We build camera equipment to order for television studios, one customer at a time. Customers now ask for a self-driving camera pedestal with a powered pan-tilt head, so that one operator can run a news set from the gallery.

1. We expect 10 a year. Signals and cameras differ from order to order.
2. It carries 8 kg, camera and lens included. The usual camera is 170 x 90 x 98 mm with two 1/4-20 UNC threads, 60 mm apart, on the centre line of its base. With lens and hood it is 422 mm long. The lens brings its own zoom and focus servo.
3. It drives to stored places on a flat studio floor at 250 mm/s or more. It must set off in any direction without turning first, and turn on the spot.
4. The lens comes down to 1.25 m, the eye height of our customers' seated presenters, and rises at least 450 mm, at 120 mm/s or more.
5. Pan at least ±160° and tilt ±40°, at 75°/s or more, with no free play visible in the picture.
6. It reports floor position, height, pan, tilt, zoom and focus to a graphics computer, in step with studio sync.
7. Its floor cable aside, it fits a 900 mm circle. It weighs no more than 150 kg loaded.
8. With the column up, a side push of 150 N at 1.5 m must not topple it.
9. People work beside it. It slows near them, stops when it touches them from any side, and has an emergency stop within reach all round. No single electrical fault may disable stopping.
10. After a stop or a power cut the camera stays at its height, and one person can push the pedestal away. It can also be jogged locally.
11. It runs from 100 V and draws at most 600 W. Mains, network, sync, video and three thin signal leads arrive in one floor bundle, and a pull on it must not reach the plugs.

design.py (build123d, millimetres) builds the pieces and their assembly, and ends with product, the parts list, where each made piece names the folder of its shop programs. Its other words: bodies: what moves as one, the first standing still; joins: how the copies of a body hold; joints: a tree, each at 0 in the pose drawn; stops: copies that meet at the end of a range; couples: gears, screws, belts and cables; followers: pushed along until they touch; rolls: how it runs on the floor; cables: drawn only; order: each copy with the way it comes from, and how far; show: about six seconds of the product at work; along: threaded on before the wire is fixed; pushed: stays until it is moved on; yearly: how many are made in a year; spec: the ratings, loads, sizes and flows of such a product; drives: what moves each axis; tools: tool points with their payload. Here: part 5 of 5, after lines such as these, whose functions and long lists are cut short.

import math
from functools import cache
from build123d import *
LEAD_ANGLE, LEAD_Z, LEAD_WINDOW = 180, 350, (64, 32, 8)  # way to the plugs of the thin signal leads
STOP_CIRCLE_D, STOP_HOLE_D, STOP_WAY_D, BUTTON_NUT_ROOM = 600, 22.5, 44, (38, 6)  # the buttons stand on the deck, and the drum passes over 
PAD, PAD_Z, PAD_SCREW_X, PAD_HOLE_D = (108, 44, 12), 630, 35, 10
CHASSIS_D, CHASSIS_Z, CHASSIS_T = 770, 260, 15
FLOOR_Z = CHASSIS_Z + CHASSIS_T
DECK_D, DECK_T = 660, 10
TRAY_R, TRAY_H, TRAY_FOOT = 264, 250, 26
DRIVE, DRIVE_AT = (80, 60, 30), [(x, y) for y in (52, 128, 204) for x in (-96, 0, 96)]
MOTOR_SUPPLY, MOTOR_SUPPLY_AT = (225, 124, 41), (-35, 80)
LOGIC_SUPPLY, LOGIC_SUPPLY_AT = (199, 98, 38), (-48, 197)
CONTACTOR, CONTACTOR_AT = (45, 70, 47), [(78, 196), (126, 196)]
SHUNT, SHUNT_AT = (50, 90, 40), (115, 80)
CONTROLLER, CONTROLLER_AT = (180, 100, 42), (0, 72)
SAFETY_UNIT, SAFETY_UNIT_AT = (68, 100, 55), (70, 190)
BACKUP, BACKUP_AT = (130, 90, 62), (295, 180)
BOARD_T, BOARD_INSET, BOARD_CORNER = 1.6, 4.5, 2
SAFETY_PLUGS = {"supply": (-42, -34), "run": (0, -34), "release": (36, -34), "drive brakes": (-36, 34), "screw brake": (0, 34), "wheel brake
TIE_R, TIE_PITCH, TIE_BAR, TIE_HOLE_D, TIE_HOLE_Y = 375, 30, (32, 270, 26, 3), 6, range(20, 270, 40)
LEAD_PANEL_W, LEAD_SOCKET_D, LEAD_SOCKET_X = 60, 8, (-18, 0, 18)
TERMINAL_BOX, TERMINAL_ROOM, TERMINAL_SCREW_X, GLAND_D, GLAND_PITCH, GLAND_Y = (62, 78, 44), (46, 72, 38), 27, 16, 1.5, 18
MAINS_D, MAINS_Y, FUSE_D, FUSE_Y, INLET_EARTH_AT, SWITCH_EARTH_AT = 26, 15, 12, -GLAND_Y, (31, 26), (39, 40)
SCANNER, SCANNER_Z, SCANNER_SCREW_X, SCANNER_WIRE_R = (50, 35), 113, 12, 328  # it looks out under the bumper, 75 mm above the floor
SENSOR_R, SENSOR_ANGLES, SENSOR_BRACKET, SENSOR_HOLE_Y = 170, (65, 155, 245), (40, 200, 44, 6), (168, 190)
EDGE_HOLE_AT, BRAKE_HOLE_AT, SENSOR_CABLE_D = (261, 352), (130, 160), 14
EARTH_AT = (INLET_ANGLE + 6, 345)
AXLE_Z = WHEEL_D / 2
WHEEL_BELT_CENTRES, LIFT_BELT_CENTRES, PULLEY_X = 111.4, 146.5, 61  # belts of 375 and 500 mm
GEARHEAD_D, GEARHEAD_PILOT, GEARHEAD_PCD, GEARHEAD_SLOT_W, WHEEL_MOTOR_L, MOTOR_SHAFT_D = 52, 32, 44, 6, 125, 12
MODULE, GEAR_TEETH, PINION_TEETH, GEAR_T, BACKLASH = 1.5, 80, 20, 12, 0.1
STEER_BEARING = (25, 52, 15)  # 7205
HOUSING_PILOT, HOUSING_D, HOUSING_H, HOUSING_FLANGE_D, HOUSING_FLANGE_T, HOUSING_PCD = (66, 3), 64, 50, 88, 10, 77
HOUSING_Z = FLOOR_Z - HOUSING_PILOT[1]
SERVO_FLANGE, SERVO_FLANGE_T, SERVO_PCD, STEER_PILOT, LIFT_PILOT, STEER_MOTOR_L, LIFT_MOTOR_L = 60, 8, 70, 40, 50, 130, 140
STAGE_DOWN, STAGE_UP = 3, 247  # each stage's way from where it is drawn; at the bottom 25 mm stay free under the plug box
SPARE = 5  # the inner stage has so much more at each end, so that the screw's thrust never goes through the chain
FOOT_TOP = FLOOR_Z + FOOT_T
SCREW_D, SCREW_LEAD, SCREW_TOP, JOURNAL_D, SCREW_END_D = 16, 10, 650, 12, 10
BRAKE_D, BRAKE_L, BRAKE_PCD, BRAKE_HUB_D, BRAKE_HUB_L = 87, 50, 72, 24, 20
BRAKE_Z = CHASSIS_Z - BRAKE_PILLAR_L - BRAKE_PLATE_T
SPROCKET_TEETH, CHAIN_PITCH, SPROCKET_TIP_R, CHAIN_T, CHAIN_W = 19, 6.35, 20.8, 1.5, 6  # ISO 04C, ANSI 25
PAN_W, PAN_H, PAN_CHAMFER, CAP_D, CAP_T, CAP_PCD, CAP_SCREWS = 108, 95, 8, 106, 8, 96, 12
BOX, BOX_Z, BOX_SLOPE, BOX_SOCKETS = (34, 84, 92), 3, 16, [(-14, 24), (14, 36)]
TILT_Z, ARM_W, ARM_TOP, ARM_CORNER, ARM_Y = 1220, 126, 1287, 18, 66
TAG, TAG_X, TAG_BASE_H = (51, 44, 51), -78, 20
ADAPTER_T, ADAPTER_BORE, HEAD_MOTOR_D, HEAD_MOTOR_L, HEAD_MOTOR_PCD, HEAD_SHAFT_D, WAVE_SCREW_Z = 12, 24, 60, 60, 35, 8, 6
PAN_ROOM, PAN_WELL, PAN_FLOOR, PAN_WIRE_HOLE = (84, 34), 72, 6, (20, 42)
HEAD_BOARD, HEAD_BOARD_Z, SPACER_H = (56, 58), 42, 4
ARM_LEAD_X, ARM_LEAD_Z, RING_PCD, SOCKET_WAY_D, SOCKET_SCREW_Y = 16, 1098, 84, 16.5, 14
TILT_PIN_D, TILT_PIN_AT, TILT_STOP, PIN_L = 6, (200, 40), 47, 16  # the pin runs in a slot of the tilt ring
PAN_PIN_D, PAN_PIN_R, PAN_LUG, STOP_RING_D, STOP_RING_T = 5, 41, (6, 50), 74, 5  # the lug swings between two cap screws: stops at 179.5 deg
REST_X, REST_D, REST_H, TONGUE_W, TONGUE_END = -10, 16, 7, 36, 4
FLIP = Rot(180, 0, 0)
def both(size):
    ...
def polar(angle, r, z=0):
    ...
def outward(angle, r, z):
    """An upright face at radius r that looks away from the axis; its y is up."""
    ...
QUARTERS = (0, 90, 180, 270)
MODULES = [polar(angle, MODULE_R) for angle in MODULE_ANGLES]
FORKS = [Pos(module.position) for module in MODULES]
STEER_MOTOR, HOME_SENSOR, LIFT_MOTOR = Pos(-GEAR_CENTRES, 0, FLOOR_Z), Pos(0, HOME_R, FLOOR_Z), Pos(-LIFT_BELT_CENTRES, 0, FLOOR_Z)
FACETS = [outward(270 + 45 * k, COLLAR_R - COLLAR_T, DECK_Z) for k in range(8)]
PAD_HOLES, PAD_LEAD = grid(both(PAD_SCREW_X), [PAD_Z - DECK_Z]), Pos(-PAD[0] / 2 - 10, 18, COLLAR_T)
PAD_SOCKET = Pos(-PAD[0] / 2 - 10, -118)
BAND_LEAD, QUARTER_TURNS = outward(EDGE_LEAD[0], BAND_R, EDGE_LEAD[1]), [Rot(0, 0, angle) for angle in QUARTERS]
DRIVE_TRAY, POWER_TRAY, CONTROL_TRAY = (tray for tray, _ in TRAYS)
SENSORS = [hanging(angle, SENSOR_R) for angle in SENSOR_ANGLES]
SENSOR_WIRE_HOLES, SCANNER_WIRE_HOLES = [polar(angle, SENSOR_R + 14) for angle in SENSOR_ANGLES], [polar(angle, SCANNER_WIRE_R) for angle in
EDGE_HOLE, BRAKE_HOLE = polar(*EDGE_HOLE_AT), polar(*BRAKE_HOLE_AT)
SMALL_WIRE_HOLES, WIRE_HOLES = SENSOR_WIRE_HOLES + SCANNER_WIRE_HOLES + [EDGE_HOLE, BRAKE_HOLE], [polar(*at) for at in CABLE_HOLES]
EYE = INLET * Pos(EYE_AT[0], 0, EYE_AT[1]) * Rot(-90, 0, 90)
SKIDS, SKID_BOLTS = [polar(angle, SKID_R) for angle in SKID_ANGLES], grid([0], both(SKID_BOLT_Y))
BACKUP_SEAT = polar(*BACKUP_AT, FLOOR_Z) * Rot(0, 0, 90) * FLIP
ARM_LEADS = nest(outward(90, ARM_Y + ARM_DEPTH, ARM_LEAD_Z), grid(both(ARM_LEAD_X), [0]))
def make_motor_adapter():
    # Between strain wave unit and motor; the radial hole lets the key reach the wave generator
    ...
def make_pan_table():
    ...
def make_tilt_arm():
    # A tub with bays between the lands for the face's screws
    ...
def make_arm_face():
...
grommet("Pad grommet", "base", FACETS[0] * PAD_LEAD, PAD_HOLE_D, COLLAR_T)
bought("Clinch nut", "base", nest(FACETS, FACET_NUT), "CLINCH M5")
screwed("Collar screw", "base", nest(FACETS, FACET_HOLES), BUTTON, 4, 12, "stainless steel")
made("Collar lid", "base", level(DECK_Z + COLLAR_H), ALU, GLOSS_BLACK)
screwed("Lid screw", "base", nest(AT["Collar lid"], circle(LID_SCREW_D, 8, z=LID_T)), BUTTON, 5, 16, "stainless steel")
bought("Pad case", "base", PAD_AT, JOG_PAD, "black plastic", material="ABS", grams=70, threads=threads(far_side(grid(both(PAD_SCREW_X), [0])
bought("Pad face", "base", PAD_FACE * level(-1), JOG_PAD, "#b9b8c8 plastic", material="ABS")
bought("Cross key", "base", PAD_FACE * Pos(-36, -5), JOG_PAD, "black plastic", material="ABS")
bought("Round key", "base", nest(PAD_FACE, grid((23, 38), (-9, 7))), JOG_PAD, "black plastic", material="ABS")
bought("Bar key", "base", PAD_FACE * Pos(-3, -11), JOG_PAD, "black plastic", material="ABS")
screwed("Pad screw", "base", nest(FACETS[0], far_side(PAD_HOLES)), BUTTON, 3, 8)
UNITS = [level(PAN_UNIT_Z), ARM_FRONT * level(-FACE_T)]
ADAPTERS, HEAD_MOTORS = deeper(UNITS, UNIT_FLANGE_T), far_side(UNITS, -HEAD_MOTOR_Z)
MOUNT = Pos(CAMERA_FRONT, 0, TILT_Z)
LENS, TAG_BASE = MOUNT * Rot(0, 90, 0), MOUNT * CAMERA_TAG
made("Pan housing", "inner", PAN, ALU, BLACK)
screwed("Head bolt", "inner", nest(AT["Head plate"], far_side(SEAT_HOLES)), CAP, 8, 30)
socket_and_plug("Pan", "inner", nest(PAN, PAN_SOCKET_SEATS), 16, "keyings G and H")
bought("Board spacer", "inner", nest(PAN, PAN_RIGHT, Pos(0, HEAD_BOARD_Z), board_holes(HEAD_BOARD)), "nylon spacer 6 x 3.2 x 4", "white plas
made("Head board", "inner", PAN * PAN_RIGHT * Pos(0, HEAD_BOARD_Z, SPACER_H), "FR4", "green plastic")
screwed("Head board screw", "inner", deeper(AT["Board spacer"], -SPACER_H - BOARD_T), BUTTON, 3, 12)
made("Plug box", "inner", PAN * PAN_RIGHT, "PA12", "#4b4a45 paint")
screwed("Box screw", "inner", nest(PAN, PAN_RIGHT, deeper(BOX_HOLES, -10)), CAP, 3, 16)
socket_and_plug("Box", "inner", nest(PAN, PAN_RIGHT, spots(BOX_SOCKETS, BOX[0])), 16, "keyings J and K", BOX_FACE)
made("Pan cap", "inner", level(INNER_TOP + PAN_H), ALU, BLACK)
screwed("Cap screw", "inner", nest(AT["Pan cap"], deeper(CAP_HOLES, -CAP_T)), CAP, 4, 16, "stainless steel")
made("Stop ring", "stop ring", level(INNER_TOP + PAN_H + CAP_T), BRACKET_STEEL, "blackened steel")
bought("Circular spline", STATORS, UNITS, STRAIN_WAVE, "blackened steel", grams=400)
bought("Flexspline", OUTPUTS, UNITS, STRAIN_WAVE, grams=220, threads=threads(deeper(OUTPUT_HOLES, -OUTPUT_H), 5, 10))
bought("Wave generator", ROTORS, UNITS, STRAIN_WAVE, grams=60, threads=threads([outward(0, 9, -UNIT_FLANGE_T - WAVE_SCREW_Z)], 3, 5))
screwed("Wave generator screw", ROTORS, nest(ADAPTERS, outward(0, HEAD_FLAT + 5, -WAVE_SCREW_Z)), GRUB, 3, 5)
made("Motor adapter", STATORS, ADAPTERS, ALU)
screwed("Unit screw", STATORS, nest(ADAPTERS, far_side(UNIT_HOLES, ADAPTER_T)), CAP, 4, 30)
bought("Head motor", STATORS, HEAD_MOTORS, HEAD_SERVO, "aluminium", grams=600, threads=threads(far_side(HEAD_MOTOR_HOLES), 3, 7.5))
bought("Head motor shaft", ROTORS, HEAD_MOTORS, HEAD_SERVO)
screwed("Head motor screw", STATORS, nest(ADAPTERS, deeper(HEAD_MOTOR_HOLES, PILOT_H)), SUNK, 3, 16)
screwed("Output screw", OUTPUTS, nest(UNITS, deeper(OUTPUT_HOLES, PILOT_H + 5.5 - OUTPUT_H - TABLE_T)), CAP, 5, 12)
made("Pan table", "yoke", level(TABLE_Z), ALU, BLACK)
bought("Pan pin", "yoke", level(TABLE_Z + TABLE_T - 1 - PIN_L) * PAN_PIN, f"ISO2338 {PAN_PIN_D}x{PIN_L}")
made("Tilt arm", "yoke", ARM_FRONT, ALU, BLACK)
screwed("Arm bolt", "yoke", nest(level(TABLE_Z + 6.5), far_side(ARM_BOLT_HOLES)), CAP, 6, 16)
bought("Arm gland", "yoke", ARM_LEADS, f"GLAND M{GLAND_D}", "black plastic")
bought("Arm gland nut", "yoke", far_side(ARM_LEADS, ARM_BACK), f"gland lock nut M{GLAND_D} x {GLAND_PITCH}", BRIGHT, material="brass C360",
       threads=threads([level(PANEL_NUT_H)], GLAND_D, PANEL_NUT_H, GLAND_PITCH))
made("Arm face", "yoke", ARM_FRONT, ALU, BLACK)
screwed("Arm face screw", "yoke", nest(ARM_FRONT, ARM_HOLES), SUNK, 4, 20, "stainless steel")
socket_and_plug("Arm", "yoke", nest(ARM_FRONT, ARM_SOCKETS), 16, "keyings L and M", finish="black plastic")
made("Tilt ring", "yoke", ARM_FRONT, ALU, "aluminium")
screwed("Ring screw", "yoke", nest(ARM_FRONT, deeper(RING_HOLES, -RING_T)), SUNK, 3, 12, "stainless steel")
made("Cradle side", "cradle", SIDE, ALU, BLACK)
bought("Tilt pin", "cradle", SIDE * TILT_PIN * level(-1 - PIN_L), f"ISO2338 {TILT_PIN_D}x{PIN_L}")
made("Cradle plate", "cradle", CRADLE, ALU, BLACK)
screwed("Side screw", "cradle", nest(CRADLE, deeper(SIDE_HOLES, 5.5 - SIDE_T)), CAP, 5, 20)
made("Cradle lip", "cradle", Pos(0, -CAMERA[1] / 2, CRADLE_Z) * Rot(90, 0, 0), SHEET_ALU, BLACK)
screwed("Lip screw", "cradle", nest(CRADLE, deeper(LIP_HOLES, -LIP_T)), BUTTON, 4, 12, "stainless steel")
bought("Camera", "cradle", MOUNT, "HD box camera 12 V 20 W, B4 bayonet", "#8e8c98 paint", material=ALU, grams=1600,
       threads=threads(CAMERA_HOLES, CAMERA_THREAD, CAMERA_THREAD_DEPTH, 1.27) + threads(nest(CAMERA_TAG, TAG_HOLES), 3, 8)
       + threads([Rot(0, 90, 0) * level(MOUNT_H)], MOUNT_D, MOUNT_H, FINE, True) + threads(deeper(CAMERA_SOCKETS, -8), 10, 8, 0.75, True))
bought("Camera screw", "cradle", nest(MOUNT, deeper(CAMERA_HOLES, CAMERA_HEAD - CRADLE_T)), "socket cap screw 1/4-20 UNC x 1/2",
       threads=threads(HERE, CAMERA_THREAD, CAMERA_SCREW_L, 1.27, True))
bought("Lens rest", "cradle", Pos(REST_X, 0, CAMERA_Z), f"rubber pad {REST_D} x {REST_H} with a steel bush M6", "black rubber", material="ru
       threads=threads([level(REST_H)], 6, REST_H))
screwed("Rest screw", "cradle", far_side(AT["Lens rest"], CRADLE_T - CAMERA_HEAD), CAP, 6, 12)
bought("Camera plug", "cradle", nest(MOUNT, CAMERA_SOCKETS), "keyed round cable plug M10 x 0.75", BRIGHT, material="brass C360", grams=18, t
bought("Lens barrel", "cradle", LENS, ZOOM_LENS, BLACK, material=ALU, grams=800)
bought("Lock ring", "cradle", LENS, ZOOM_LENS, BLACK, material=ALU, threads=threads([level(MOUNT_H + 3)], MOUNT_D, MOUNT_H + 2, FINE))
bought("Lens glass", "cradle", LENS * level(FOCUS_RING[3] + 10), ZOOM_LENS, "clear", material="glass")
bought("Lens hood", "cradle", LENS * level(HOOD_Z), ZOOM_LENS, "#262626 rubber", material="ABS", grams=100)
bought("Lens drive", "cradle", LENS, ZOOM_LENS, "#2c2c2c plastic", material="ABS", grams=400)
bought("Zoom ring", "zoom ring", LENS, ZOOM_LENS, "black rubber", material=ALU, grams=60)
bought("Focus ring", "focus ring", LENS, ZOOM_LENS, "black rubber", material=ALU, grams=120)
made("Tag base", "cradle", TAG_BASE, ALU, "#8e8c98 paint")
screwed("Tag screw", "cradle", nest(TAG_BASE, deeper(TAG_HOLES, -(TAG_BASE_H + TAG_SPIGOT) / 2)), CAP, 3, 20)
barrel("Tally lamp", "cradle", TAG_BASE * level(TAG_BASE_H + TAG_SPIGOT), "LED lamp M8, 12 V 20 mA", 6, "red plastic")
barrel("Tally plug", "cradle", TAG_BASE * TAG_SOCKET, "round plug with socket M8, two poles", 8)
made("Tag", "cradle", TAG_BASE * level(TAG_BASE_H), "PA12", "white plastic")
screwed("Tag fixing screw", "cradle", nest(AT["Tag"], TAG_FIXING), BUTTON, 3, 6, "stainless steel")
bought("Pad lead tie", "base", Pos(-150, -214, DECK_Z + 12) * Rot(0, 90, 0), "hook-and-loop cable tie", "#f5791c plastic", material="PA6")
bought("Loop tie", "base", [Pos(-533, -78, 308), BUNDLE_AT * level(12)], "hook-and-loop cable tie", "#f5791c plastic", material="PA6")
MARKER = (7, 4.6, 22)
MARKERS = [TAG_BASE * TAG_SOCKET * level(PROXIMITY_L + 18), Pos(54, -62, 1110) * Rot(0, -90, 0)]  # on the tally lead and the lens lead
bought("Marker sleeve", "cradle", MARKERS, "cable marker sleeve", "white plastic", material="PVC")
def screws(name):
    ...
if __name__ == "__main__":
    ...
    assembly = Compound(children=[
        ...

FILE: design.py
        *[at * make_flexspline() for at in AT["Flexspline"]],  # Flexspline
        *[at * make_wave_generator() for at in AT["Wave generator"]],  # Wave generator
        *screws("Wave generator screw"),  # Wave generator screw
        *[at * make_motor_adapter() for at in AT["Motor adapter"]],  # Motor adapter
        *screws("Unit screw"),  # Unit screw
        *[at * make_head_motor() for at in AT["Head motor"]],  # Head motor
        *[at * make_motor_shaft(HEAD_SHAFT_D, 20) for at in AT["Head motor shaft"]],  # Head motor shaft
        *screws("Head motor screw"),  # Head motor screw
        *screws("Output screw"),  # Output screw
        *[at * make_pan_table() for at in AT["Pan table"]],  # Pan table
        *[at * make_dowel(PAN_PIN_D) for at in AT["Pan pin"]],  # Pan pin
        *[at * make_tilt_arm() for at in AT["Tilt arm"]],  # Tilt arm
        *screws("Arm bolt"),  # Arm bolt
        *[at * make_gland() for at in AT["Arm gland"]],  # Arm gland
        *[at * make_panel_nut(GLAND_D) for at in AT["Arm gland nut"]],  # Arm gland nut
        *[at * make_arm_face() for at in AT["Arm face"]],  # Arm face
        *screws("Arm face screw"),  # Arm face screw
        *[at * make_flange_socket() for at in AT["Arm socket"]],  # Arm socket
        *screws("Arm socket screw"),  # Arm socket screw
        *[at * make_plug(16) for at in AT["Arm plug"]],  # Arm plug
        *[at * make_tilt_ring() for at in AT["Tilt ring"]],  # Tilt ring
        *screws("Ring screw"),  # Ring screw
        *[at * make_cradle_side() for at in AT["Cradle side"]],  # Cradle side
        *[at * make_dowel(TILT_PIN_D) for at in AT["Tilt pin"]],  # Tilt pin
        *[at * make_cradle_plate() for at in AT["Cradle plate"]],  # Cradle plate
        *screws("Side screw"),  # Side screw
        *[at * make_cradle_lip() for at in AT["Cradle lip"]],  # Cradle lip
        *screws("Lip screw"),  # Lip screw
        *[at * make_camera() for at in AT["Camera"]],  # Camera
        *[at * make_screw(CAP, CAMERA_THREAD, CAMERA_SCREW_L) for at in AT["Camera screw"]],  # Camera screw

        *[at * make_sleeve(REST_D, 6, REST_H) for at in AT["Lens rest"]],  # Lens rest
        *screws("Rest screw"),  # Rest screw
        *[at * make_camera_plug() for at in AT["Camera plug"]],  # Camera plug
        *[at * make_lens_barrel() for at in AT["Lens barrel"]],  # Lens barrel
        *[at * make_lock_ring() for at in AT["Lock ring"]],  # Lock ring
        *[at * make_lens_glass() for at in AT["Lens glass"]],  # Lens glass
        *[at * make_lens_hood() for at in AT["Lens hood"]],  # Lens hood
        *[at * make_lens_drive() for at in AT["Lens drive"]],  # Lens drive
        *[at * make_lens_ring(*ZOOM_RING) for at in AT["Zoom ring"]],  # Zoom ring
        *[at * make_lens_ring(*FOCUS_RING) for at in AT["Focus ring"]],  # Focus ring
        *[at * make_tag_base() for at in AT["Tag base"]],  # Tag base
        *screws("Tag screw"),  # Tag screw
        *[at * make_threaded_barrel(6, 14) for at in AT["Tally lamp"]],  # Tally lamp
        *[at * make_threaded_barrel(8, PROXIMITY_L, 10) for at in AT["Tally plug"]],  # Tally plug
        *[at * make_tag() for at in AT["Tag"]],  # Tag
        *screws("Tag fixing screw"),  # Tag fixing screw
        *[at * make_sleeve(24, 16, 24) for at in AT["Pad lead tie"]],  # Pad lead tie
        *[at * make_sleeve(32, 27, 20) for at in AT["Loop tie"]],  # Loop tie
        *[at * make_sleeve(*MARKER) for at in AT["Marker sleeve"]],  # Marker sleeve
    ])


# ---------------------------------------------------------------- bodies and joints
MODULE_BODIES = ("fork", "wheel", "wheel rotor", "steering rotor")
MODULE_NUMBERS = range(1, len(MODULES) + 1)


def copies(name, share=None):
    """The names of a piece's copies; share = (k, n) gives the k-th of n equal lots, counted from 1."""
    names = [f"{name}-{i + 1}" for i in range(len(AT[name]))]
    k, n = share or (1, 1)
    return names[(k - 1) * len(names) // n:k * len(names) // n]


BODIES = {"base": []}
for piece, carrier in CARRIER.items():
    carriers = carrier if isinstance(carrier, list) else [f"{carrier} {k}" for k in MODULE_NUMBERS] if carrier in MODULE_BODIES else [carrier]
    for lot, body in enumerate(carriers, 1):
        BODIES.setdefault(body, []).extend(copies(piece, (lot, len(carriers))))


def joint(name, on, moves, frame, kind="hinge", **words):
    return {"name": name, "type": kind, "on": on, "moves": moves, "at": list(frame.position), "axis": list(Plane(frame).z_dir), **words}


STAGE, UPPER_STAGE = [-STAGE_DOWN, STAGE_UP], [-STAGE_DOWN - SPARE, STAGE_UP + SPARE]
LUG_SWING = round(180 / CAP_SCREWS - math.degrees(math.asin((PAN_LUG[0] + HEAD_D[CAP][4]) / CAP_PCD)), 1)
JOINTS = [
    joint("lift", "base", "middle", MIDDLE_FOOT, "slide", range=STAGE),
    joint("upper lift", "middle", "inner", INNER, "slide", range=UPPER_STAGE),
    joint("lift screw", "base", "lift screw", level(FOOT_TOP)),
    joint("lift rotor", "base", "lift rotor", LIFT_MOTOR),
    joint("lower sprocket", "middle", "lower sprocket", SPROCKET_AXES[0]),
    joint("upper sprocket", "middle", "upper sprocket", SPROCKET_AXES[1]),
    joint("pan", "inner", "yoke", UNITS[0], range=[-178, 178]),
    joint("pan rotor", "inner", "pan rotor", HEAD_MOTORS[0] * FLIP),
    joint("pan stop", "inner", "stop ring", AT["Stop ring"][0], range=list(both(LUG_SWING))),
    joint("tilt", "yoke", "cradle", UNITS[1], range=[-45, 45]),
    joint("tilt rotor", "yoke", "tilt rotor", HEAD_MOTORS[1] * FLIP),
    joint("zoom", "cradle", "zoom ring", LENS * level(ZOOM_RING[2] + 15), range=[-45, 45]),
    joint("focus", "cradle", "focus ring", LENS * level(FOCUS_RING[2] + 25), range=[-60, 60]),
]
CHAIN_RATIO = 360 / (SPROCKET_TEETH * CHAIN_PITCH)
COUPLES = [
    {"follows": "lift screw", "drive": "lift", "ratio": -360 / SCREW_LEAD, "between": ["Ball screw-1", "Ball nut-1"], "unit": True},
    {"follows": "lift rotor", "drive": "lift screw", "between": ["Lift motor pulley-1", "Lift pulley-1"], "belt": "Lift belt-1"},
    {"follows": "upper sprocket", "drive": "lift", "ratio": CHAIN_RATIO, "between": ["Sprocket-2", "Attachment link-1"], "belt": "Chain-1"},
    {"follows": "lower sprocket", "drive": "upper sprocket", "ratio": 1, "between": ["Sprocket-1", "Sprocket-2"], "belt": "Chain-1"},
    {"follows": "upper lift", "drive": "lower sprocket", "ratio": 1 / CHAIN_RATIO, "between": ["Attachment link-3", "Sprocket-1"], "belt": "Chain-1"},
    *({"follows": f"{axis} rotor", "drive": axis, "ratio": -100, "between": [f"Wave generator-{k}", f"Flexspline-{k}"], "unit": True}
      for k, axis in enumerate(("pan", "tilt"), 1)),
]
# Ratings: motor torque x ratio x efficiency. Steering 0.16 N m x 100 x 0.8; pan and tilt 0.2 x 100 x 0.7; lift 0.64 x 3 x 2 pi / 0.010 m x 0.85
# at the nut, where the inner stage weighs double and moves twice as fast. A wheel's motor could give 13 N m, and its drive is set lower; its
# brake gives 0.3 x 50 = 15 N m, or 470 N on a radius of 31.8 mm, where the belt bears 600 N. The screw's own brake holds 2500 N at the nut.
DRIVES = [
    {"joint": "lift", "by": ["Lift motor-1", "Lift motor shaft-1"], "rated": 1000, "peak": 2000, "speed": 75, "brake": True},
    *({"joint": axis, "by": [f"Head motor-{k}", f"Head motor shaft-{k}"], "rated": 14, "peak": 35, "speed": 90, "brake": True}
      for k, axis in enumerate(("pan", "tilt"), 1)),
    *({"joint": axis, "by": ["Lens drive-1", f"{axis.title()} ring-1"], "rated": 0.4, "peak": 0.5, "speed": 90} for axis in ("zoom", "focus")),
]
for k, fork, pinion in zip(MODULE_NUMBERS, FORKS, PINIONS):
    JOINTS += [
        joint(f"steering {k}", "base", f"fork {k}", fork * level(HOUSING_Z + STEER_BEARING[2])),
        joint(f"steering rotor {k}", "base", f"steering rotor {k}", pinion),
        joint(f"wheel {k}", f"fork {k}", f"wheel {k}", fork * AXLE),
        joint(f"wheel rotor {k}", f"fork {k}", f"wheel rotor {k}", fork * WHEEL_MOTOR * FLIP),
    ]
    COUPLES += [
        {"follows": f"steering rotor {k}", "drive": f"steering {k}", "ratio": -GEAR_TEETH / PINION_TEETH, "between": [f"Steering pinion-{k}", f"Steering gear-{k}"]},
        {"follows": f"wheel rotor {k}", "drive": f"wheel {k}", "between": [f"Motor pulley-{k}", f"Wheel pulley-{k}"], "belt": f"Wheel belt-{k}"},
    ]
    DRIVES += [
        {"joint": f"steering {k}", "by": [f"Steering motor-{k}", f"Steering motor shaft-{k}"], "rated": 12, "peak": 30, "speed": 90},
        {"joint": f"wheel {k}", "by": [f"Wheel motor-{k}", f"Wheel motor shaft-{k}"], "rated": 5.5, "peak": 11, "speed": 240, "brake": True},
    ]
END_STOPS = [
    {"joint": "lift", "at": STAGE[0], "between": ["Middle foot-1", "Buffer-1"]},
    {"joint": "lift", "at": STAGE[1], "between": ["Lift stop pad-1", "Outer rim-1"]},
    {"joint": "upper lift", "at": UPPER_STAGE[0], "between": ["Inner tube-1", "Pad buffer-1"]},
    {"joint": "upper lift", "at": UPPER_STAGE[1], "between": ["Lift stop pad-3", "Middle rim-1"]},
    {"joint": "pan stop", "at": -LUG_SWING, "between": ["Stop ring-1", "Cap screw-9"]},
    {"joint": "pan stop", "at": LUG_SWING, "between": ["Stop ring-1", "Cap screw-10"]},
]


def joined(name, to, how):
    """Each copy of one piece to its share of the copies of others."""
    ours, theirs = copies(name), [copy for other in to for copy in copies(other)]
    return [[copy, theirs[i * len(theirs) // len(ours)], how] for i, copy in enumerate(ours)]


JOINS = [
    *joined("Tyre", ["Hub"], "glue"), *joined("Axle bearing inner ring", ["Axle"], "press"),
    *([f"Axle bearing outer ring-{2 * k - side}", f"{cheek_name}-{k}", "press"] for k in MODULE_NUMBERS for side, cheek_name in ((1, "Drive cheek"), (0, "Plain cheek"))),
    *joined("Steering bearing outer ring", ["Steering housing"], "press"),
    *joined("Slip ring rotor", ["Spindle"], "glue"),  # a bead of silicone, which peels for service
    *joined("Standoff", ["Control tray"], "press"), *joined("Clinch nut", ["Pad facet", "Collar facet"], "press"),
    *joined("Pad buffer", ["Middle foot"], "glue"), *joined("Lift stop pad", ["Lift stop"], "glue"),
    *joined("Pan pin", ["Pan table"], "press"), *joined("Tilt pin", ["Cradle side"], "press"),
    *joined("Main switch", ["Switch bracket"], "snap"),
]

# ---------------------------------------------------------------- order of assembly
# The screws of wheel modules, column and head go in with medium thread-locker. The column is built lying on its side: each carriage slides
# in along its rail with its shim and is screwed on from outside, and the chain anchor is held by hand through the inner tube's lower end.
# No lead is fixed to the drum. For service, with or without power, the plugs are pulled, the head comes off by the screws of its plate,
# and lid, collar, hoop, stalk and drum lift off over the column.
ABOVE, BELOW = (0, 0, 1), (0, 0, -1)


def put(names, way=None, travel=60, share=None, **words):
    """One step for the copies of a piece, or of several pieces that come as a unit."""
    lot = [copy for name in ([names] if isinstance(names, str) else names) for copy in ([name] if name not in AT else copies(name, share))]
    return [{"put": lot, **({"from": list(way), "travel": travel} if way else {}), **words}]


def fit(*names, share=None, travel=None, side=1):
    """Each copy comes along its own axis; those that come the same way go in one step."""
    steps = []
    for name in names:
        ways = {}
        for copy in copies(name, share):
            way = Plane(AT[name][int(copy.rpartition("-")[2]) - 1]).z_dir * side
            ways.setdefault(tuple(round(v, 6) + 0 for v in way), []).append(copy)
        far = travel or (SCREW_SIZE[name][2] + 10 if name in SCREW_SIZE else 30)
        steps += [{"put": lot, "from": list(way), "travel": far} for way, lot in ways.items()]
    return steps


def group(name, *steps):
    return [{"group": name, "steps": [step for some in steps for step in some]}]


def axis_of(frame, side=1):
    return [round(v * side, 6) + 0 for v in Plane(frame).z_dir]


def module_steps(k):
    one, plus, minus = (k, len(MODULES)), (1, 0, 0), (-1, 0, 0)
    drive_side, plain_side = ([f"Axle bearing {ring} ring-{2 * k - side}" for ring in ("outer", "inner")] for side in (1, 0))
    return [
        *group(f"wheel {k}", put("Hub", share=one), put("Tyre", minus, share=one), put("Axle", plus, 130, one), fit("Hub screw", share=one)),
        *group(f"plain cheek {k}", put("Plain cheek", share=one), put(plain_side, plus)),
        *group(f"fork {k}", put("Drive cheek", share=one), put(drive_side, minus), put(f"@wheel {k}", minus),
               put(["Wheel motor", "Wheel motor shaft"], minus, share=one), fit("Wheel motor screw", share=one), put(f"@plain cheek {k}", minus),
               put("Crown", ABOVE, share=one), fit("Cheek screw", share=one),
               fit("Axle key", share=one, travel=10), put("Wheel pulley", plus, share=one), put("Motor pulley", plus, share=one), fit("Wheel pulley screw", "Motor pulley screw", share=one),
               put("Wheel belt", share=one, in_place="wound"), fit("Wheel guard", "Wheel guard screw", share=one, travel=45),
               put("Steering gear", ABOVE, share=one), put("Spindle", ABOVE, share=one), fit("Spindle screw", "Home flag", "Home flag nut", share=one)),
        *group(f"housing {k}", put("Steering housing", share=one),
               *(put([f"Steering bearing {ring} ring-{2 * k - low}" for ring in ("outer", "inner")], BELOW) for low in (0, 1))),
        *group(f"steering motor {k}", put(["Steering motor", "Steering motor shaft"], share=one), put("Steering pinion", BELOW, share=one), fit("Pinion screw", share=one)),
        *put(f"@housing {k}", ABOVE), *fit("Housing screw", share=one), *put(f"@fork {k}", BELOW, 80), *put("Spindle nut", ABOVE, share=one),
        *put(["Slip ring", "Slip ring rotor"], ABOVE, share=one), *fit("Slip ring screw", share=one),
        *put(f"@steering motor {k}", ABOVE), *fit("Steering motor screw", share=one),
    ]


def stage_steps(tube, lot):
    return put(f"{tube} tube") + fit(f"{tube} rail", f"{tube} rail screw") + fit("Lift stop", "Lift stop screw", "Lift stop pad", share=(lot, 2))


def carriage_steps(tube, first_shim):
    """The lower pair goes in first."""
    pairs = [[f"{name}-{first + k}" for k in pair] for pair in ((0, 2), (1, 3)) for name, first in ((f"{tube} carriage", 1), ("Carriage shim", first_shim))]
    return [step for pair in pairs for step in put(pair, ABOVE, 360)] + fit(f"{tube} carriage screw")


def skid_steps(k):
    one = (k, len(SKIDS))
    return group(f"skid {k}", put("Skid leg", share=one), fit("Skid glide", "Scanner", "Scanner screw", share=one)) + put(f"@skid {k}", BELOW)


def terminal_box_steps(k):
    return group(f"terminal box {k}", put("Terminal box", share=(k, 2)), fit("Gland", share=(k, 2))) + put(f"@terminal box {k}", axis_of(AT["Terminal box"][k - 1]), 40)


def head_drive_steps(k, carrier):
    one, back = (k, 2), axis_of(UNITS[k - 1], -1)
    return [
        *group(f"head motor {k}", put("Motor adapter", share=one), put(["Head motor", "Head motor shaft"], back, share=one), fit("Head motor screw", share=one)),
        *group(f"head drive {k}", put(carrier), put(["Circular spline", "Flexspline", "Wave generator"], back, share=one), put(f"@head motor {k}", back),
               fit("Unit screw", share=one), fit("Wave generator screw", share=one, travel=45)),
    ]


TOWARD, AWAY = (0, -1, 0), (0, 1, 0)

ORDER = [
    *put("Chassis"), *(step for k in MODULE_NUMBERS for step in module_steps(k)), *fit("Home sensor"),
    *group("mast", put("Chain mast"), *(put(["Sprocket", "Sprocket race"], TOWARD, share=(k, 2)) for k in (1, 2)), fit("Sprocket screw"), put("Chain", in_place="wound")),
    *group("carrier", put("Middle foot"), put(["Ball nut", "Ball screw"], BELOW, 330), fit("Ball nut screw"), put("@mast", ABOVE, 320), fit("Mast screw"), put("Pad buffer", ABOVE)),
    *group("inner stage", stage_steps("Inner", 2)),
    *group("middle stage", stage_steps("Middle", 1), put("Guide pad", ABOVE, 120), fit("Guide pad screw")),
    *group("column", put("Column foot"), put(["Support housing", "Support inner rings"], ABOVE), fit("Support screw", "Buffer"),
           put("Anchor rod", ABOVE), fit("Rod screw"), put("@carrier", ABOVE, 500), put("Screw lock nut", BELOW, 90),
           put("Attachment link", ABOVE, 340), put("Chain anchor", AWAY), fit("Link screw"),
           put("@inner stage", ABOVE, 400), fit("Anchor screw"), put("@middle stage", ABOVE, 620), fit("Middle foot screw"), carriage_steps("Middle", 5),
           put("Middle rim", ABOVE), fit("Middle rim screw"), put("Outer tube", ABOVE, 680), fit("Outer foot screw"), carriage_steps("Outer", 1),
           fit("Rail strip", "Strip screw"), put("Outer rim", ABOVE, 170), fit("Outer rim screw", "Limit sensor")),
    *put("@column", ABOVE, 100), *fit("Column bolt"), *fit("Screw key", share=(1, 2), travel=10), *put("Lift pulley", BELOW, 80), *fit("Lift pulley screw", travel=20),
    *group("lift motor", put(["Lift motor", "Lift motor shaft"]), put("Lift motor pulley", BELOW), fit("Lift motor pulley screw")),
    # The belt goes over the pulleys' flanges while the motor is loose, lifted off its pilot and pushed toward the screw
    *put("@lift motor", ABOVE), *put("Lift belt", in_place="wound"), *fit("Lift motor washer", "Lift motor screw"),
    *fit("Lift guard", "Lift guard screw", "Chassis grommet", "Sensor grommet", travel=70), *fit("Brake pillar"), *fit("Screw key", share=(2, 2), travel=10),
    *put("Brake hub", BELOW), *fit("Brake hub screw"), *group("brake", put("Brake plate"), put("Screw brake", BELOW), fit("Brake screw")), *put("@brake", BELOW), *fit("Brake plate screw"),
    *(step for k in range(1, len(SKIDS) + 1) for step in skid_steps(k)), *fit("Skid bolt"), *put("Backup battery", ABOVE), *fit("Backup screw"),
    *group("inlet", put("Inlet panel"), fit("Inlet signal socket", "Inlet power socket", "Inlet signal socket nut", "Inlet power socket nut"),
           fit("Fuse holder", "Fuse nut", travel=40), fit("Panel earth screw", "Panel earth lug", "Panel earth nut", share=(1, 2), travel=15)),
    *group("switch", put("Switch bracket"), fit("Main switch"), fit("Panel earth screw", "Panel earth lug", "Panel earth nut", share=(2, 2), travel=15)),
    *put(["@inlet", "@switch", "Sensor bracket", "Gear shield"], BELOW, 20), *fit("Bracket screw"), *terminal_box_steps(1), *terminal_box_steps(2),
    *fit("Terminal box screw"), *fit("Hanger", travel=90, side=-1), *fit("Hanger screw", "Rubber mount"), *fit("Cable eye", travel=15),
    *fit("Floor sensor", side=-1), *fit("Floor sensor screw"), *put("Earth lug", ABOVE), *fit("Earth screw"),
    *group("lead panel", put("Lead panel"), fit("Lead socket", "Lead socket nut")), *put(["Tie bar", "@lead panel"], ABOVE), *fit("Tie bar screw"),
    *group("drive tray", put("Drive tray"), fit("Servo drive", side=-1), fit("Drive screw")),
    *group("power tray", put("Power tray"), fit("Motor supply", "Logic supply", "Contactor", "Shunt regulator", side=-1), fit("Supply screw")),
    *group("control tray", put("Control tray"), fit("Standoff", "Motion controller", "Safety controller", side=-1), fit("Controller screw", "Safety board", "Safety board screw")),
    *put(["@drive tray", "@power tray", "@control tray"], ABOVE), *fit("Tray screw"), *put("Post", ABOVE), *fit("Post bolt"),
    *group("socket panel", put("Socket panel"), fit("Deck signal socket", "Deck power socket", "Deck signal socket nut", "Deck power socket nut")),
    *group("deck", put("Deck"), put("@socket panel", BELOW), fit("Socket panel screw", "Pad plug", "Reset button", "Release button"),
           *(put(["Stop base", "Stop head"], ABOVE, share=(k, 4)) for k in range(1, 5)), put(["Stop contacts", "Button contacts"], BELOW),
           put("Bridge spacer", BELOW), put("Stalk bridge", BELOW), fit("Bridge screw")),
    *put("@deck", ABOVE, 400), *fit("Deck screw"),
    *group("hoop", put("Hoop"), put("Hoop foot", BELOW), fit("Hoop leg screw")),
    *put("Drum", ABOVE, 820), *fit("Drum screw", "Stalk", travel=40), *put("@hoop", ABOVE), *fit("Hoop foot screw"),
    *fit("Splice spacer"), *(step for k, angle in enumerate(QUARTERS, 1) for step in put(f"Splice-{k}", axis_of(outward(angle, 0, 0)))), *fit("Splice screw"),
    *(step for k, angle in enumerate(QUARTERS, 1) for step in put(f"Bumper band-{k}", axis_of(outward(angle + 45, 0, 0)))), *fit("Band screw"),
    *put("Safety edge", in_place="wound"), *fit("Edge screw"),
    *group("facet 1", put("Pad facet"), put("Clinch nut-1", BELOW, 10), put(["Pad case", "Pad face", "Cross key", "Round key", "Bar key"], TOWARD), fit("Pad screw", "Pad grommet")),
    *(step for k, facet in enumerate(copies("Collar facet"), 2) for step in group(f"facet {k}", put(facet), put(f"Clinch nut-{k}", BELOW, 10))),
    *put([f"@facet {k + 1}" for k in range(len(FACETS))], ABOVE), *fit("Collar screw"), *put("Collar lid", ABOVE, 300), *fit("Lid screw"),
    *head_drive_steps(1, "Pan cap"), *head_drive_steps(2, "Arm face"),
    *group("table", put("Pan table"), put("Pan pin", BELOW)),
    *group("arm", put("Tilt arm"), fit("Arm gland", "Arm gland nut"), put("@head drive 2", TOWARD, 100),
           fit("Arm face screw", "Tilt ring", "Ring screw", "Arm socket", "Arm socket screw"), put("@table", BELOW), fit("Arm bolt")),
    *group("cradle", put("Cradle plate"), put("Cradle side", AWAY), put("Tilt pin", AWAY), fit("Side screw", "Cradle lip", "Lip screw", "Lens rest", "Rest screw")),
    *group("plug box", put("Plug box"), fit("Box socket", "Box socket nut")),
    *group("pan housing", put("Pan housing"), put("Head plate", BELOW), fit("Head bolt", "Pan socket", "Pan socket screw", "Board spacer", "Head board", "Head board screw"),
           put("@plug box", (1, 0, 0)), fit("Box screw", travel=45), put("@head drive 1", ABOVE, 100), fit("Cap screw", "Stop ring")),
    *put("@pan housing", ABOVE), *fit("Head plate screw"), *put("@arm", ABOVE), *fit("Output screw", share=(1, 2)),
    *put("@cradle", TOWARD), *fit("Output screw", share=(2, 2)),
    *group("camera", put("Camera"), put(["Lens barrel", "Lock ring", "Lens glass", "Lens hood", "Lens drive", "Zoom ring", "Focus ring"], (1, 0, 0))),
    *put("@camera", ABOVE, 160), *fit("Camera screw"), *fit("Tag base", "Tag screw", "Tally lamp", "Tally plug", "Tag", "Tag fixing screw"),
    *fit("Camera plug", "Arm plug", "Pan plug", "Box plug", "Deck signal plug", "Deck power plug", "Inlet signal plug", "Inlet power plug", "Lead plug", travel=15),
    *put(["Bundle clamp", "Marker sleeve"], ABOVE, 25), *put(["Pad lead tie", "Loop tie"], in_place="wound"),
]

# ---------------------------------------------------------------- cables
# Mains 100 V 8 A (the supplies take up to 240 V): floor cable > inlet socket > fuse T 10 A in the live core > two-pole main switch > both
#   supplies. Its terminals lie in two closed boxes, and between them it runs sheathed, at the foot of the tie bars, under all other leads.
#   The earth core goes to the chassis lug, and on to the supplies, the inlet panel and the switch bracket.
# 48 V 12.5 A from the motor supply > two contactors in series > precharge and shunt regulator, which burns what the sinking column gives
#   back > the nine servo drives (10 A, 20 A peak; one link cable carries bus, logic, safe torque off, brake feed and EtherCAT).
#   Drives 1-3: wheel motors with encoders, through the slip rings (2.5 A peak). 4-6: steering motors with encoders.
#   7: lift motor with brake and encoder (11 A peak). 8: pan motor through deck power socket 1, its temperature sensor through signal
#   socket 1, its encoder and brake through signal sockets 3 and 4 and the head board. 9: tilt motor, brake and encoder through power socket 2.
# 24 V 6.5 A from the logic supply: motion controller, safety controller, the drives' logic and encoders, the scanners, the home, limit and
#   floor sensors and the screw's encoder (controller inputs); through the backup battery, the safety board, which fuses and feeds all brakes.
# 12 V 3.7 A from the logic supply: camera, lens drive and tally lamp through signal socket 2, with their control line and the video line
#   to the inlet; head board through signal socket 3. 5 V 0.1 A from the controller's USB port: jog pad.
# Stopping: the scanners slow the pedestal from 314 to 30 mm/s when anything is within 300 mm; from there it stops in 3 mm of the edge's 6.5.
#   The four stop buttons and the safety edge each have two channels to the safety controller. It ramps the drives down at 1.5 m/s2, and
#   after 0.25 s takes off their torque, opens both contactors, whose mirror contacts it reads back, and lets the brakes fall in. It does so
#   at once if the screw's encoder and the lift motor's disagree. It stays off until the reset button is pressed and let go.
# Getting free: with reset held, the jog pad backs off at 30 mm/s although the edge is pressed. The release button, while it is held, opens
#   the three wheel brakes from the backup battery, so that the pedestal can be pushed after a stop or without mains.
# The outside bundles hang free between their plugs; each point is given to the nearest body
LOOM_R, BEND = 368, 4  # the ring main inside the drum, and a bend's radius in diameters
RUBBER, CORD = "black rubber", "#e6e2d8 plastic"


def tip(frame, *heights):
    return [(frame * level(z)).position for z in heights]


def around(angle, r, z):
    return polar(angle, r, z).position


def laid(d, *corners, body="base", finish=RUBBER):
    """A cable that is tied down: straight runs between corners, each rounded."""
    points = [Vector(p) for p in corners]
    ways = [(b - a).normalized() for a, b in zip(points, points[1:])]
    wants = [0, *(max(BEND * d * math.tan(math.radians(a.get_angle(b)) / 2), d) for a, b in zip(ways, ways[1:])), 0]
    shares = [0.95 * (b - a).length / max(one + other, d) for a, b, one, other in zip(points, points[1:], wants, wants[1:])]
    through = [[body, list(points[0]), list(ways[0])]]
    for corner, want, way_in, way_out, share_in, share_out in zip(points[1:], wants[1:], ways, ways[1:], shares, shares[1:]):
        cut = want * min(1, share_in, share_out)
        through += [[body, list(corner - way_in * cut), list(way_in)], [body, list(corner + way_out * cut), list(way_out)]]
    return {"d": d, "finish": finish, "through": through + [[body, list(points[-1]), list(ways[-1])]]}


def hung(d, finish, *way):
    """A cable that hangs free, through points on the body that was named last."""
    bodies, points = [], []
    for item in way:
        if isinstance(item, str):
            body = item
        else:
            bodies.append(body)
            points.append(Vector(item))
    steps = [(b - a).normalized() for a, b in zip(points, points[1:])]
    ways = [(a + b).normalized() for a, b in zip(steps[:1] + steps, steps + steps[-1:])]
    return {"d": d, "finish": finish, "through": [[body, list(p), list(w)] for body, p, w in zip(bodies, points, ways)]}


def strand(centre, r, angle, turns=0, count=None, span=(0, 1)):
    """Points beside a bundle's centre line; with turns they wind round it."""
    line = Edge.make_spline([Vector(p) for p in centre])
    count, side, points = count or len(centre), Vector(0.1, -1, 0.1), []
    for k in range(count):
        share = k / (count - 1)
        u = span[0] + share * (span[1] - span[0])
        way = line.tangent_at(u)
        side = (side - way * side.dot(way)).normalized()
        a = math.radians(angle + 360 * turns * share)
        points.append(line.position_at(u) + (side * math.cos(a) + way.cross(side) * math.sin(a)) * r)
    return points


def bearing_of(point):
    return math.degrees(math.atan2(point.Y, point.X))


def ring_main(a, b):
    """Corners at the tie bars, from the end of one branch to the end of another; at the lead panel they stand off its sockets."""
    start, sweep = bearing_of(a), (bearing_of(b) - bearing_of(a) + 180) % 360 - 180
    passed = sorted(((angle - start) * math.copysign(1, sweep) % 360, angle) for angle in range(0, 360, TIE_PITCH))
    return [around(angle, LOOM_R - 14 * (angle == LEAD_ANGLE), a.Z + (b.Z - a.Z) * way / abs(sweep)) for way, angle in passed if 5 < way < abs(sweep) - 5]


def wire(d, one, other, finish=RUBBER):
    return laid(d, *one, *ring_main(one[-1], other[-1]), *other[::-1], finish=finish)


def branch(*points, angle=None):
    """From a terminal out to the ring main."""
    last = Vector(points[-1])
    return [*map(Vector, points), around(bearing_of(last) if angle is None else angle, LOOM_R, last.Z)]


def terminal(tray, size, at, x, reach=None):
    """From a unit's terminal out to the ring main, or only so far."""
    frame = tray * Pos(at[0] + x, at[1], -size[2] - TERMINAL_H) * FLIP
    return tip(frame, 0, reach or math.sqrt(LOOM_R ** 2 - (at[0] + x) ** 2) - TRAY_R - size[2] - TERMINAL_H)


def drive(k, x=0):
    return terminal(DRIVE_TRAY, DRIVE, DRIVE_AT[k], x)


def controller(k, reach=None):
    return terminal(CONTROL_TRAY, CONTROLLER, CONTROLLER_AT, 8 * k - 76, reach)


def safety_controller(k):
    return terminal(CONTROL_TRAY, SAFETY_UNIT, SAFETY_UNIT_AT, 4 * k - 26)


def motor_supply(x, reach=None):
    return terminal(POWER_TRAY, MOTOR_SUPPLY, MOTOR_SUPPLY_AT, x, reach)


def logic_supply(x, reach=None):
    return terminal(POWER_TRAY, LOGIC_SUPPLY, LOGIC_SUPPLY_AT, x, reach)


def contactor(k, x):
    return terminal(POWER_TRAY, CONTACTOR, CONTACTOR_AT[k], x)


def shunt(x):
    return terminal(POWER_TRAY, SHUNT, SHUNT_AT, x)


def backup(x):
    return from_top(BACKUP_SEAT * Pos(x, 0) * FLIP, BACKUP[2] + TERMINAL_H, TRAY_H - BACKUP[2] + 5)


def safety_board(k):
    return tip(AT["Safety board"][0] * Pos(*SAFETY_PLUGS[k], BOARD_T), 0, 88)


def from_top(frame, height, rise, angle=None):
    return branch(*tip(frame, height, height + rise), angle=angle)


def from_deck(name, k):
    return branch(*tip(AT[name][k], -8, -38))


def from_below(start, hole, height):
    """From a terminal under the chassis, up through one of its holes."""
    x, y, _ = hole.position
    return [Vector(start), Vector(x, y, start.Z), Vector(x, y, height)]


def contacts(frame, y):
    return [(frame * Pos(x, y, 10 - STOP_BLOCK_H)).position for x in (14, LOOM_R - STOP_CIRCLE_D / 2)]


def stop_contacts(k, y):
    return contacts(AT["Stop contacts"][k], y)

def through_gland(k, start, hole, height, depth=12):
    """From a terminal in one of the boxes, out by a gland and up through the chassis."""
    inside, outside = tip(AT["Gland"][k], -depth, 25)
    return [start, inside, *from_below(outside, hole, height)]


MAINS_HOLE, SWITCH_HOLE, SIGNAL_HOLE = WIRE_HOLES
MAINS_Z, MAINS_WAY = FLOOR_Z + 15, 193  # its height, and its bearing between the control tray and the signal leads
SIGNAL_BACK = [tip(frame, -8, -20) for frame in AT["Inlet signal socket"]]
MAINS_PINS = [(AT["Inlet power socket"][0] * Pos(x, y, -8)).position for x, y in ((0, 6), (6, 0), (0, -6))]
FUSE_SIDE, FUSE_END = (AT["Fuse holder"][0] * Pos(0, -5, -20)).position, tip(AT["Fuse holder"][0], -FUSE_BEHIND)[0]
SWITCH_TABS, EARTH = [(AT["Main switch"][0] * Pos(x, 0, -17)).position for x in both(3)], polar(*EARTH_AT, FLOOR_Z + 0.5)
PANEL_LUGS = [[(lug * Pos(0, -6, z)).position for z in (1, 76)] for lug in AT["Panel earth lug"]]
SLIP_RING_BOTTOM = HOUSING_Z + HOUSING_H - 20
INSIDE_CABLES = [
    laid(3, MAINS_PINS[0], (AT["Inlet power socket"][0] * Pos(0, 6, -20)).position, FUSE_SIDE, finish="brown rubber"),
    laid(3, MAINS_PINS[1], (AT["Inlet power socket"][0] * Pos(6, 0, -30)).position, *tip(AT["Gland"][0] * Pos(2, 0), -12, 0), finish="blue rubber"),
    wire(7, branch(*through_gland(0, FUSE_END, MAINS_HOLE * Pos(1, -5), MAINS_Z), around(MAINS_WAY, 262, MAINS_Z)),
         branch(*through_gland(2, SWITCH_TABS[0], SWITCH_HOLE * Pos(-3, -4), MAINS_Z)), "grey rubber"),
    laid(7, *through_gland(3, SWITCH_TABS[1], SWITCH_HOLE * Pos(-3, 4), MAINS_Z + 10, 25), (SWITCH_HOLE * Pos(62, 4, MAINS_Z + 10)).position,
         motor_supply(-98, 24)[1] - Vector(0, 0, 55), *motor_supply(-98, 24)[::-1], finish="grey rubber"),
    laid(7, *motor_supply(-80, 24), *logic_supply(-67, 27)[::-1], finish="grey rubber"),
    laid(5, *through_gland(1, MAINS_PINS[2], MAINS_HOLE * Pos(-4, 2), MAINS_Z - 6), around(MAINS_WAY + 1, 300, MAINS_Z - 6), (EARTH * Pos(-4, -4, 2)).position, finish="green rubber"),
    laid(3, PANEL_LUGS[0][0], *from_below(PANEL_LUGS[0][1], MAINS_HOLE * Pos(0, 6), MAINS_Z - 9), around(MAINS_WAY + 2, 300, MAINS_Z - 9), (EARTH * Pos(-6, 0, 1.2)).position,
         finish="green rubber"),
    wire(3, [(EARTH * Pos(*p)).position for p in ((0, 6, 1.2), (14, 30, 10))], motor_supply(-60), "green rubber"),
    wire(3, branch(PANEL_LUGS[1][0], *from_below(PANEL_LUGS[1][1], SWITCH_HOLE * Pos(6, 0), MAINS_Z + 6)), [(EARTH * Pos(*p)).position for p in ((3, 5, 1.2), (18, 30, 20))], "green rubber"),
    *(wire(6, a, b, "red rubber") for a, b in ((motor_supply(80), contactor(0, -12)), (contactor(0, 12), contactor(1, 12)), (contactor(1, -12), shunt(10)), (shunt(-10), drive(2, 26)))),
    *(wire(6, drive(a, 26 * side), drive(b, -26 * side)) for a, b, side in
      ((2, 1, -1), (1, 0, -1), (3, 4, 1), (4, 5, 1), (8, 7, -1), (7, 6, -1))),
    wire(6, drive(0, -26), drive(3, -26)), wire(6, drive(5, 26), drive(8, 26)),
    wire(5, controller(0), drive(6, -26), "blue rubber"),
    wire(5, logic_supply(-15), controller(19)), wire(5, logic_supply(-30), drive(6, -14)), wire(4, logic_supply(50), safety_controller(0)),
    wire(5, logic_supply(0), backup(-12)), wire(5, backup(12), safety_board("supply")),
    *(wire(4, logic_supply(10 + 12 * k), from_deck("Deck signal socket", k)) for k in (1, 2)),
    *(wire(7, drive(k), from_top(SLIP_RINGS[k], SLIP_RING_H, 40)) for k in range(3)),
    *(wire(4, safety_board("wheel brakes"), from_top(SLIP_RINGS[k] * Pos(0, 8), SLIP_RING_H, 30)) for k in range(3)),
    *(laid(7, *tip(FORKS[k], SLIP_RING_BOTTOM, AXLE_Z + WHEEL_BELT_CENTRES + GEARHEAD_D / 2 + 1), body=f"fork {k + 1}") for k in range(3)),
    *(wire(7, drive(3 + k), from_top(AT["Steering motor"][k], STEER_MOTOR_L, 35)) for k in range(3)),
    wire(7, drive(6), from_top(LIFT_MOTOR, LIFT_MOTOR_L, 40, 205)),
    *(wire(4, end, branch(*from_below(around(BRAKE_HOLE_AT[0], r, BRAKE_Z - low), BRAKE_HOLE * Pos(x, 0), 320 + x)))
      for end, r, low, x in ((safety_board("screw brake"), BRAKE_D / 2, 25, -2.5), (controller(12), 25, 43, 2.5))),
    *(wire(7, drive(7 + k), from_deck("Deck power socket", k)) for k in range(2)),
    *(wire(4, controller(1 + k), from_top(AT["Home sensor"][k], PROXIMITY_L, 75)) for k in range(3)),
    *(wire(4, controller(4 + k), branch(*tip(AT["Limit sensor"][k], PROXIMITY_L, 70), (200, 0, 480), angle=5)) for k in range(2)),
    *(wire(4, controller(6 + k), branch(*((SENSORS[k] * Pos(0, y, -7)).position for y in (SENSOR_HOLE_Y[0] - 7, 100)),
                                        *tip(SENSOR_WIRE_HOLES[k], CHASSIS_Z - 40, 540))) for k in range(3)),
    *(wire(5, controller(9 + k), branch(SIGNAL_BACK[k][0], *from_below(SIGNAL_BACK[k][1], SIGNAL_HOLE * Pos(0, 8 * k - 4), 316 + 8 * k)), "blue rubber") for k in range(2)),
    wire(5, controller(11), from_deck("Deck signal socket", 1), "blue rubber"),
    wire(4, from_deck("Deck signal socket", 1), branch(SIGNAL_BACK[1][0], *from_below(SIGNAL_BACK[1][1], SIGNAL_HOLE * Pos(-5, 0), 332))),
    *(wire(4, drive(7, x), from_deck("Deck signal socket", k)) for k, x in ((0, -14), (2, 8), (3, 16))),
    *(laid(4, *tip(frame, -8, -28), *controller(16 + k, 22)[::-1]) for k, frame in enumerate(AT["Lead socket"])),
    wire(3, controller(15), branch(*tip(AT["Pad plug"][0], -DECK_T, -50), around(250, 200, 534))),
    wire(4, safety_controller(1), controller(14)), wire(4, safety_controller(2), safety_board("run")), wire(4, safety_controller(3), drive(6, 24), "yellow rubber"),
    *(wire(4, safety_controller(4 + k), contactor(k, 0), "yellow rubber") for k in range(2)), wire(4, safety_board("drive brakes"), drive(6, 14)),
    wire(4, safety_controller(6), stop_contacts(1, -6), "yellow rubber"), wire(4, stop_contacts(0, 6), safety_controller(7), "yellow rubber"),
    *(wire(4, stop_contacts(k % 4, 6), stop_contacts((k + 1) % 4, -6), "yellow rubber") for k in (1, 2, 3)),
    wire(4, safety_controller(8), from_below(tip(BANDS[2] * BAND_LEAD, 1)[0], EDGE_HOLE, 316), "yellow rubber"),
    *(wire(4, safety_controller(9 + k), branch(*tip(hole, SCANNER_Z + SCANNER[1] / 2, 314)), "yellow rubber") for k, hole in enumerate(SCANNER_WIRE_HOLES)),
    wire(4, safety_controller(12), contacts(AT["Button contacts"][0], 0)), wire(4, safety_board("release"), contacts(AT["Button contacts"][1], 0)),
]

# The pad's lead lies coiled on the deck, then goes in through the collar
PAD_COIL = [(-PAD[0] / 2 - 2, -192, 622), (-80, -197, 618), (-112, -212, 603), (-140, -216, 602), (-175, -200, 597), (-192, -172, 594), (-168, -164, 594),
            (-150, -196, 598), (-135, -212, 604), (-108, -228, 600), (-78, -224, 604)]
PAD_CABLE = hung(3, RUBBER, "base", *PAD_COIL, *tip(FACETS[0] * PAD_LEAD, 14, -14), (PAD_SOCKET * Pos(0, -24, 634)).position, *tip(AT["Pad plug"][0], PAD_PLUG_L + 16, PAD_PLUG_L))

# The floor bundle is clamped to a lanyard from the cable eye, which takes any pull; its cables loop back slack to the inlet plugs
FLOOR_BUNDLE = [*tip(BUNDLE_AT, 22, -22), (-441, -170, 195), (-470, -215, 143), (-514, -265, 92), (-560, -300, 48), (-600, -328, 24), (-680, -385, 17)]
INLET_LOOP = [(-502, -112, 226), (-531, -90, 269), (-530, -76, 321), (-490, -78, 348), (-440, -98, 338)]
INLET_PLUGS = [tip(frame, PLUG_END[d], PLUG_END[d] + 25) for name, d in (("Inlet signal plug", 16), ("Inlet power plug", MAINS_D)) for frame in AT[name]]
FLOOR_CABLES = [
    *(hung(d, RUBBER, "base", *plug, *strand(INLET_LOOP, 5, 120 * k), *strand(FLOOR_BUNDLE, 7.5, 120 * k)) for k, (d, plug) in enumerate(zip((9, 9, 13), INLET_PLUGS))),
    *(hung(4, f"{colour} rubber", "base", *tip(AT["Lead plug"][k], PLUG_END[LEAD_SOCKET_D], PLUG_END[LEAD_SOCKET_D] + 15),
           (-462, -35, 362 - 4 * k), (-506, -60, 352 - 3 * k), (-535, -78, 318), (-527, -105, 262), (-492, -160, 205), *strand(FLOOR_BUNDLE, 12, 60 + 25 * k)[3:])
      for k, colour in enumerate(("blue", "green", "red"))),
    hung(4, CORD, "base", *strand(FLOOR_BUNDLE, 16, 0, 6, 49, (0.14, 0.85))),
    laid(3, (BUNDLE_AT * Pos(-BUNDLE_CLAMP[0] / 2, 0, -7)).position, *tip(EYE, EYE_REACH + EYE_R - 5), finish="steel"),
]

# The head bundle arches behind the column, lies on the deck, and climbs to a flat loop round the pan housing
ARCH = [(-266, 0, 735), (-230, 42, 757), (-182, 90, 744), (-120, 150, 710), (-50, 210, 688), (60, 238, 640), (172, 180, 609)]
SLACK = [(172, 180, 609), (250, 125, 608), (316, 80, 608), (356, 38, 628), (343, 5, 672), (293, -15, 732), (225, -42, 803), (163, -70, 866)]
FLAT_LOOP = [(107, -98, 908), (44, -112, 929), (-51, -115, 940), (-140, -105, 953), (-203, -70, 962)]
PAN_SLACK = [(-218, 10, 968), (-150, 95, 975), (-20, 118, 990), (95, 85, 1003), (160, 45, 990), (184, -5, 955), (142, -62, 938), (82, -86, 948), (40, -86, 982)]
DECK_PLUGS = [tip(frame, PLUG_END[d], PLUG_END[d] + 30) for name, d in (("Deck power plug", 24), ("Deck signal plug", 16)) for frame in AT[name]]


def head_cable(k, d, finish, *end):
    angle = 60 * k
    slack = strand(SLACK, 10, angle + 90, 0.5)
    return hung(d, finish, "base", *DECK_PLUGS[k], *strand(ARCH, 10, angle)[:-1], *slack[:4], "middle", *slack[4:7], "inner", slack[7], *end)


def flat_loop(k):
    return strand(FLAT_LOOP, 7, 90 * k)


def into(name, k):
    return tip(AT[name][k], PLUG_END[16] + 25, PLUG_END[16])

HEAD_CABLES = [
    head_cable(0, 10, RUBBER, *flat_loop(0), (-218, -22, 974), *into("Pan plug", 0)),
    head_cable(1, 10, RUBBER, *flat_loop(1), *strand(PAN_SLACK, 5, 0), "yoke", (28, -82, 1030), (24, -62, 1072), *into("Arm plug", 1)),
    head_cable(2, 8, RUBBER, *flat_loop(2), (-212, -12, 958), *into("Pan plug", 1)),
    head_cable(3, 8, RUBBER, *flat_loop(3), *strand(PAN_SLACK, 5, 180), "yoke", (16, -80, 1026), (0, -60, 1070), *into("Arm plug", 0)),
    head_cable(4, 8, RUBBER, (150, -88, 900), (192, -70, 922), (206, -36, 948), *into("Box plug", 0)),
    head_cable(5, 8, RUBBER, (156, -80, 902), (205, -52, 928), (218, -8, 960), *into("Box plug", 1)),
    hung(4, CORD, "base", *strand(ARCH, 18, 0, 4, 33, (0.17, 0.5))),
    hung(4, CORD, "base", *strand(SLACK, 16, 0, 3, 25, (0.13, 0.28))),
]


def camera_plug(k, length=14):
    return tip(AT["Camera plug"][k], SMALL_PLUG_L, SMALL_PLUG_L + length)


def camera_lead(k, finish, *loop_points):
    shift, gland = Vector(0, 0, 6 * k - 9), ARM_LEADS[k - 1]
    way = [Vector(p) + shift for p in ((-180, 66, 1150), (-130, 110, 1112), (-85, 172, 1096))]
    inside = [*tip(gland, 30, 0, -20), *tip(AT["Arm socket"][0], -22, -8)]
    return hung(6, finish, "cradle", *camera_plug(k), *loop_points, way[0], "yoke", *way[1:], *TILT_SLACK[k - 1], *inside)


# The camera leads loop behind the arm, with slack for the whole tilt with the camera at the back of its slot
TILT_SLACK = [[(-62, 212, 1070), (-30, 250, 1060), (2, 258, 1080), (16, 228, ARM_LEAD_Z)],
              [(-76, 215, 1082), (-60, 258, 1074), (-28, 264, 1086), (-16, 232, ARM_LEAD_Z)]]
BOX_BOARD = AT["Head board"][0]
CAMERA_CABLES = [
    camera_lead(1, RUBBER, (-300, -8, 1236), (-312, 24, 1214), (-285, 58, 1202), (-230, 64, 1186)),
    camera_lead(2, RUBBER, (-292, 30, 1216), (-292, 58, 1204), (-232, 70, 1186)),
    hung(4, RUBBER, "cradle", *camera_plug(0), (-282, 8, 1262), (-266, -6, 1270), (-217, -2, 1287), *tip(MARKERS[0], MARKER[2] + 8, MARKER[2], 0), *tip(AT["Tally plug"][0], PROXIMITY_L)),
    hung(4, "#cfc6a4 rubber", "cradle", *camera_plug(3, 25), (-301, -28, 1194), (-283, -38, 1174), (-259, -46, 1195), (-250, -50, 1250), (-230, -53, 1272),
         (-184, -55, 1230), (-109, -58, 1181), (-31, -62, 1130), *tip(MARKERS[1], MARKER[2] + 14, MARKER[2], 0), (64, -62, 1114), (68, -62, 1124), (68, -62, 1136)),
    hung(6, RUBBER, "cradle", *camera_plug(4), (-15, -52, 1199), (2, -58, 1206), (15, -58, 1212)),
    laid(5, *tip(AT["Arm socket"][1], -8, -50), (0, 138, 1160), (0, 138, TILT_Z - HEAD_MOTOR_D / 2 + 4), body="yoke"),
    *(laid(5, *tip(frame, -8, -29), body="inner") for frame in AT["Pan socket"]),
    *(laid(3, *tip(frame, -8, SPACER_H + BOARD_T - BOX[0]), body="inner") for frame in AT["Box socket"]),
    laid(3, *tip(BOX_BOARD * Pos(0, PAN_WIRE_HOLE[1] - HEAD_BOARD_Z), 0, HEAD_MOTOR_D / 2 - PAN_W / 2 - SPACER_H - 1), body="inner"),
    *(laid(1.2, *tip(AT["Tally plug"][0] * Pos(-y, 0), -8, -TAG[0] / 2), tip(AT["Tally lamp"][0] * Pos(0, y), -6)[0], body="cradle", finish=finish)
      for y, finish in ((1, "red rubber"), (-1, RUBBER))),
]
CABLES = [*INSIDE_CABLES, PAD_CABLE, *FLOOR_CABLES, *HEAD_CABLES, *CAMERA_CABLES]

product = {
    "name": "Robotic studio camera pedestal with pan-tilt head",
    "yearly": 10,
    "pieces": PIECES,
    "bodies": BODIES,
    "joins": JOINS,
    "joints": JOINTS,
    "stops": END_STOPS,
    "followers": [{"joint": "pan stop", "between": ["Stop ring-1", "Pan pin-1"], "pushed": True}],
    "couples": COUPLES,
    "drives": DRIVES,
    "tools": [{"on": "Cradle plate-1", "at": list(MOUNT.position), "payload_kg": 8}],
    "rolls": {"along": [0, 1, 0], "wheels": [[f"wheel {k}", f"Tyre-{k}"] for k in MODULE_NUMBERS]},
    "cables": CABLES,
    "order": ORDER,
    "show": [
        {"move": {"roll": 300, "pan": -40, "lift": 60}, "seconds": 1.5},
        {"move": {"lift": 200, "tilt": -25, "pan": -100, "zoom": 40, "focus": 50}, "seconds": 2},
        {"move": {**{f"steering {k}": 90 for k in MODULE_NUMBERS}, "pan": 80, "tilt": 25, "lift": 100}, "seconds": 2},
        {"move": {**{f"steering {k}": 0 for k in MODULE_NUMBERS}, "pan": 0, "tilt": 0, "lift": 0, "zoom": 0, "focus": 0}, "seconds": 1.5},
    ],
    "spec": {"grams": 130000, "volts": 100, "watts": 600},
}
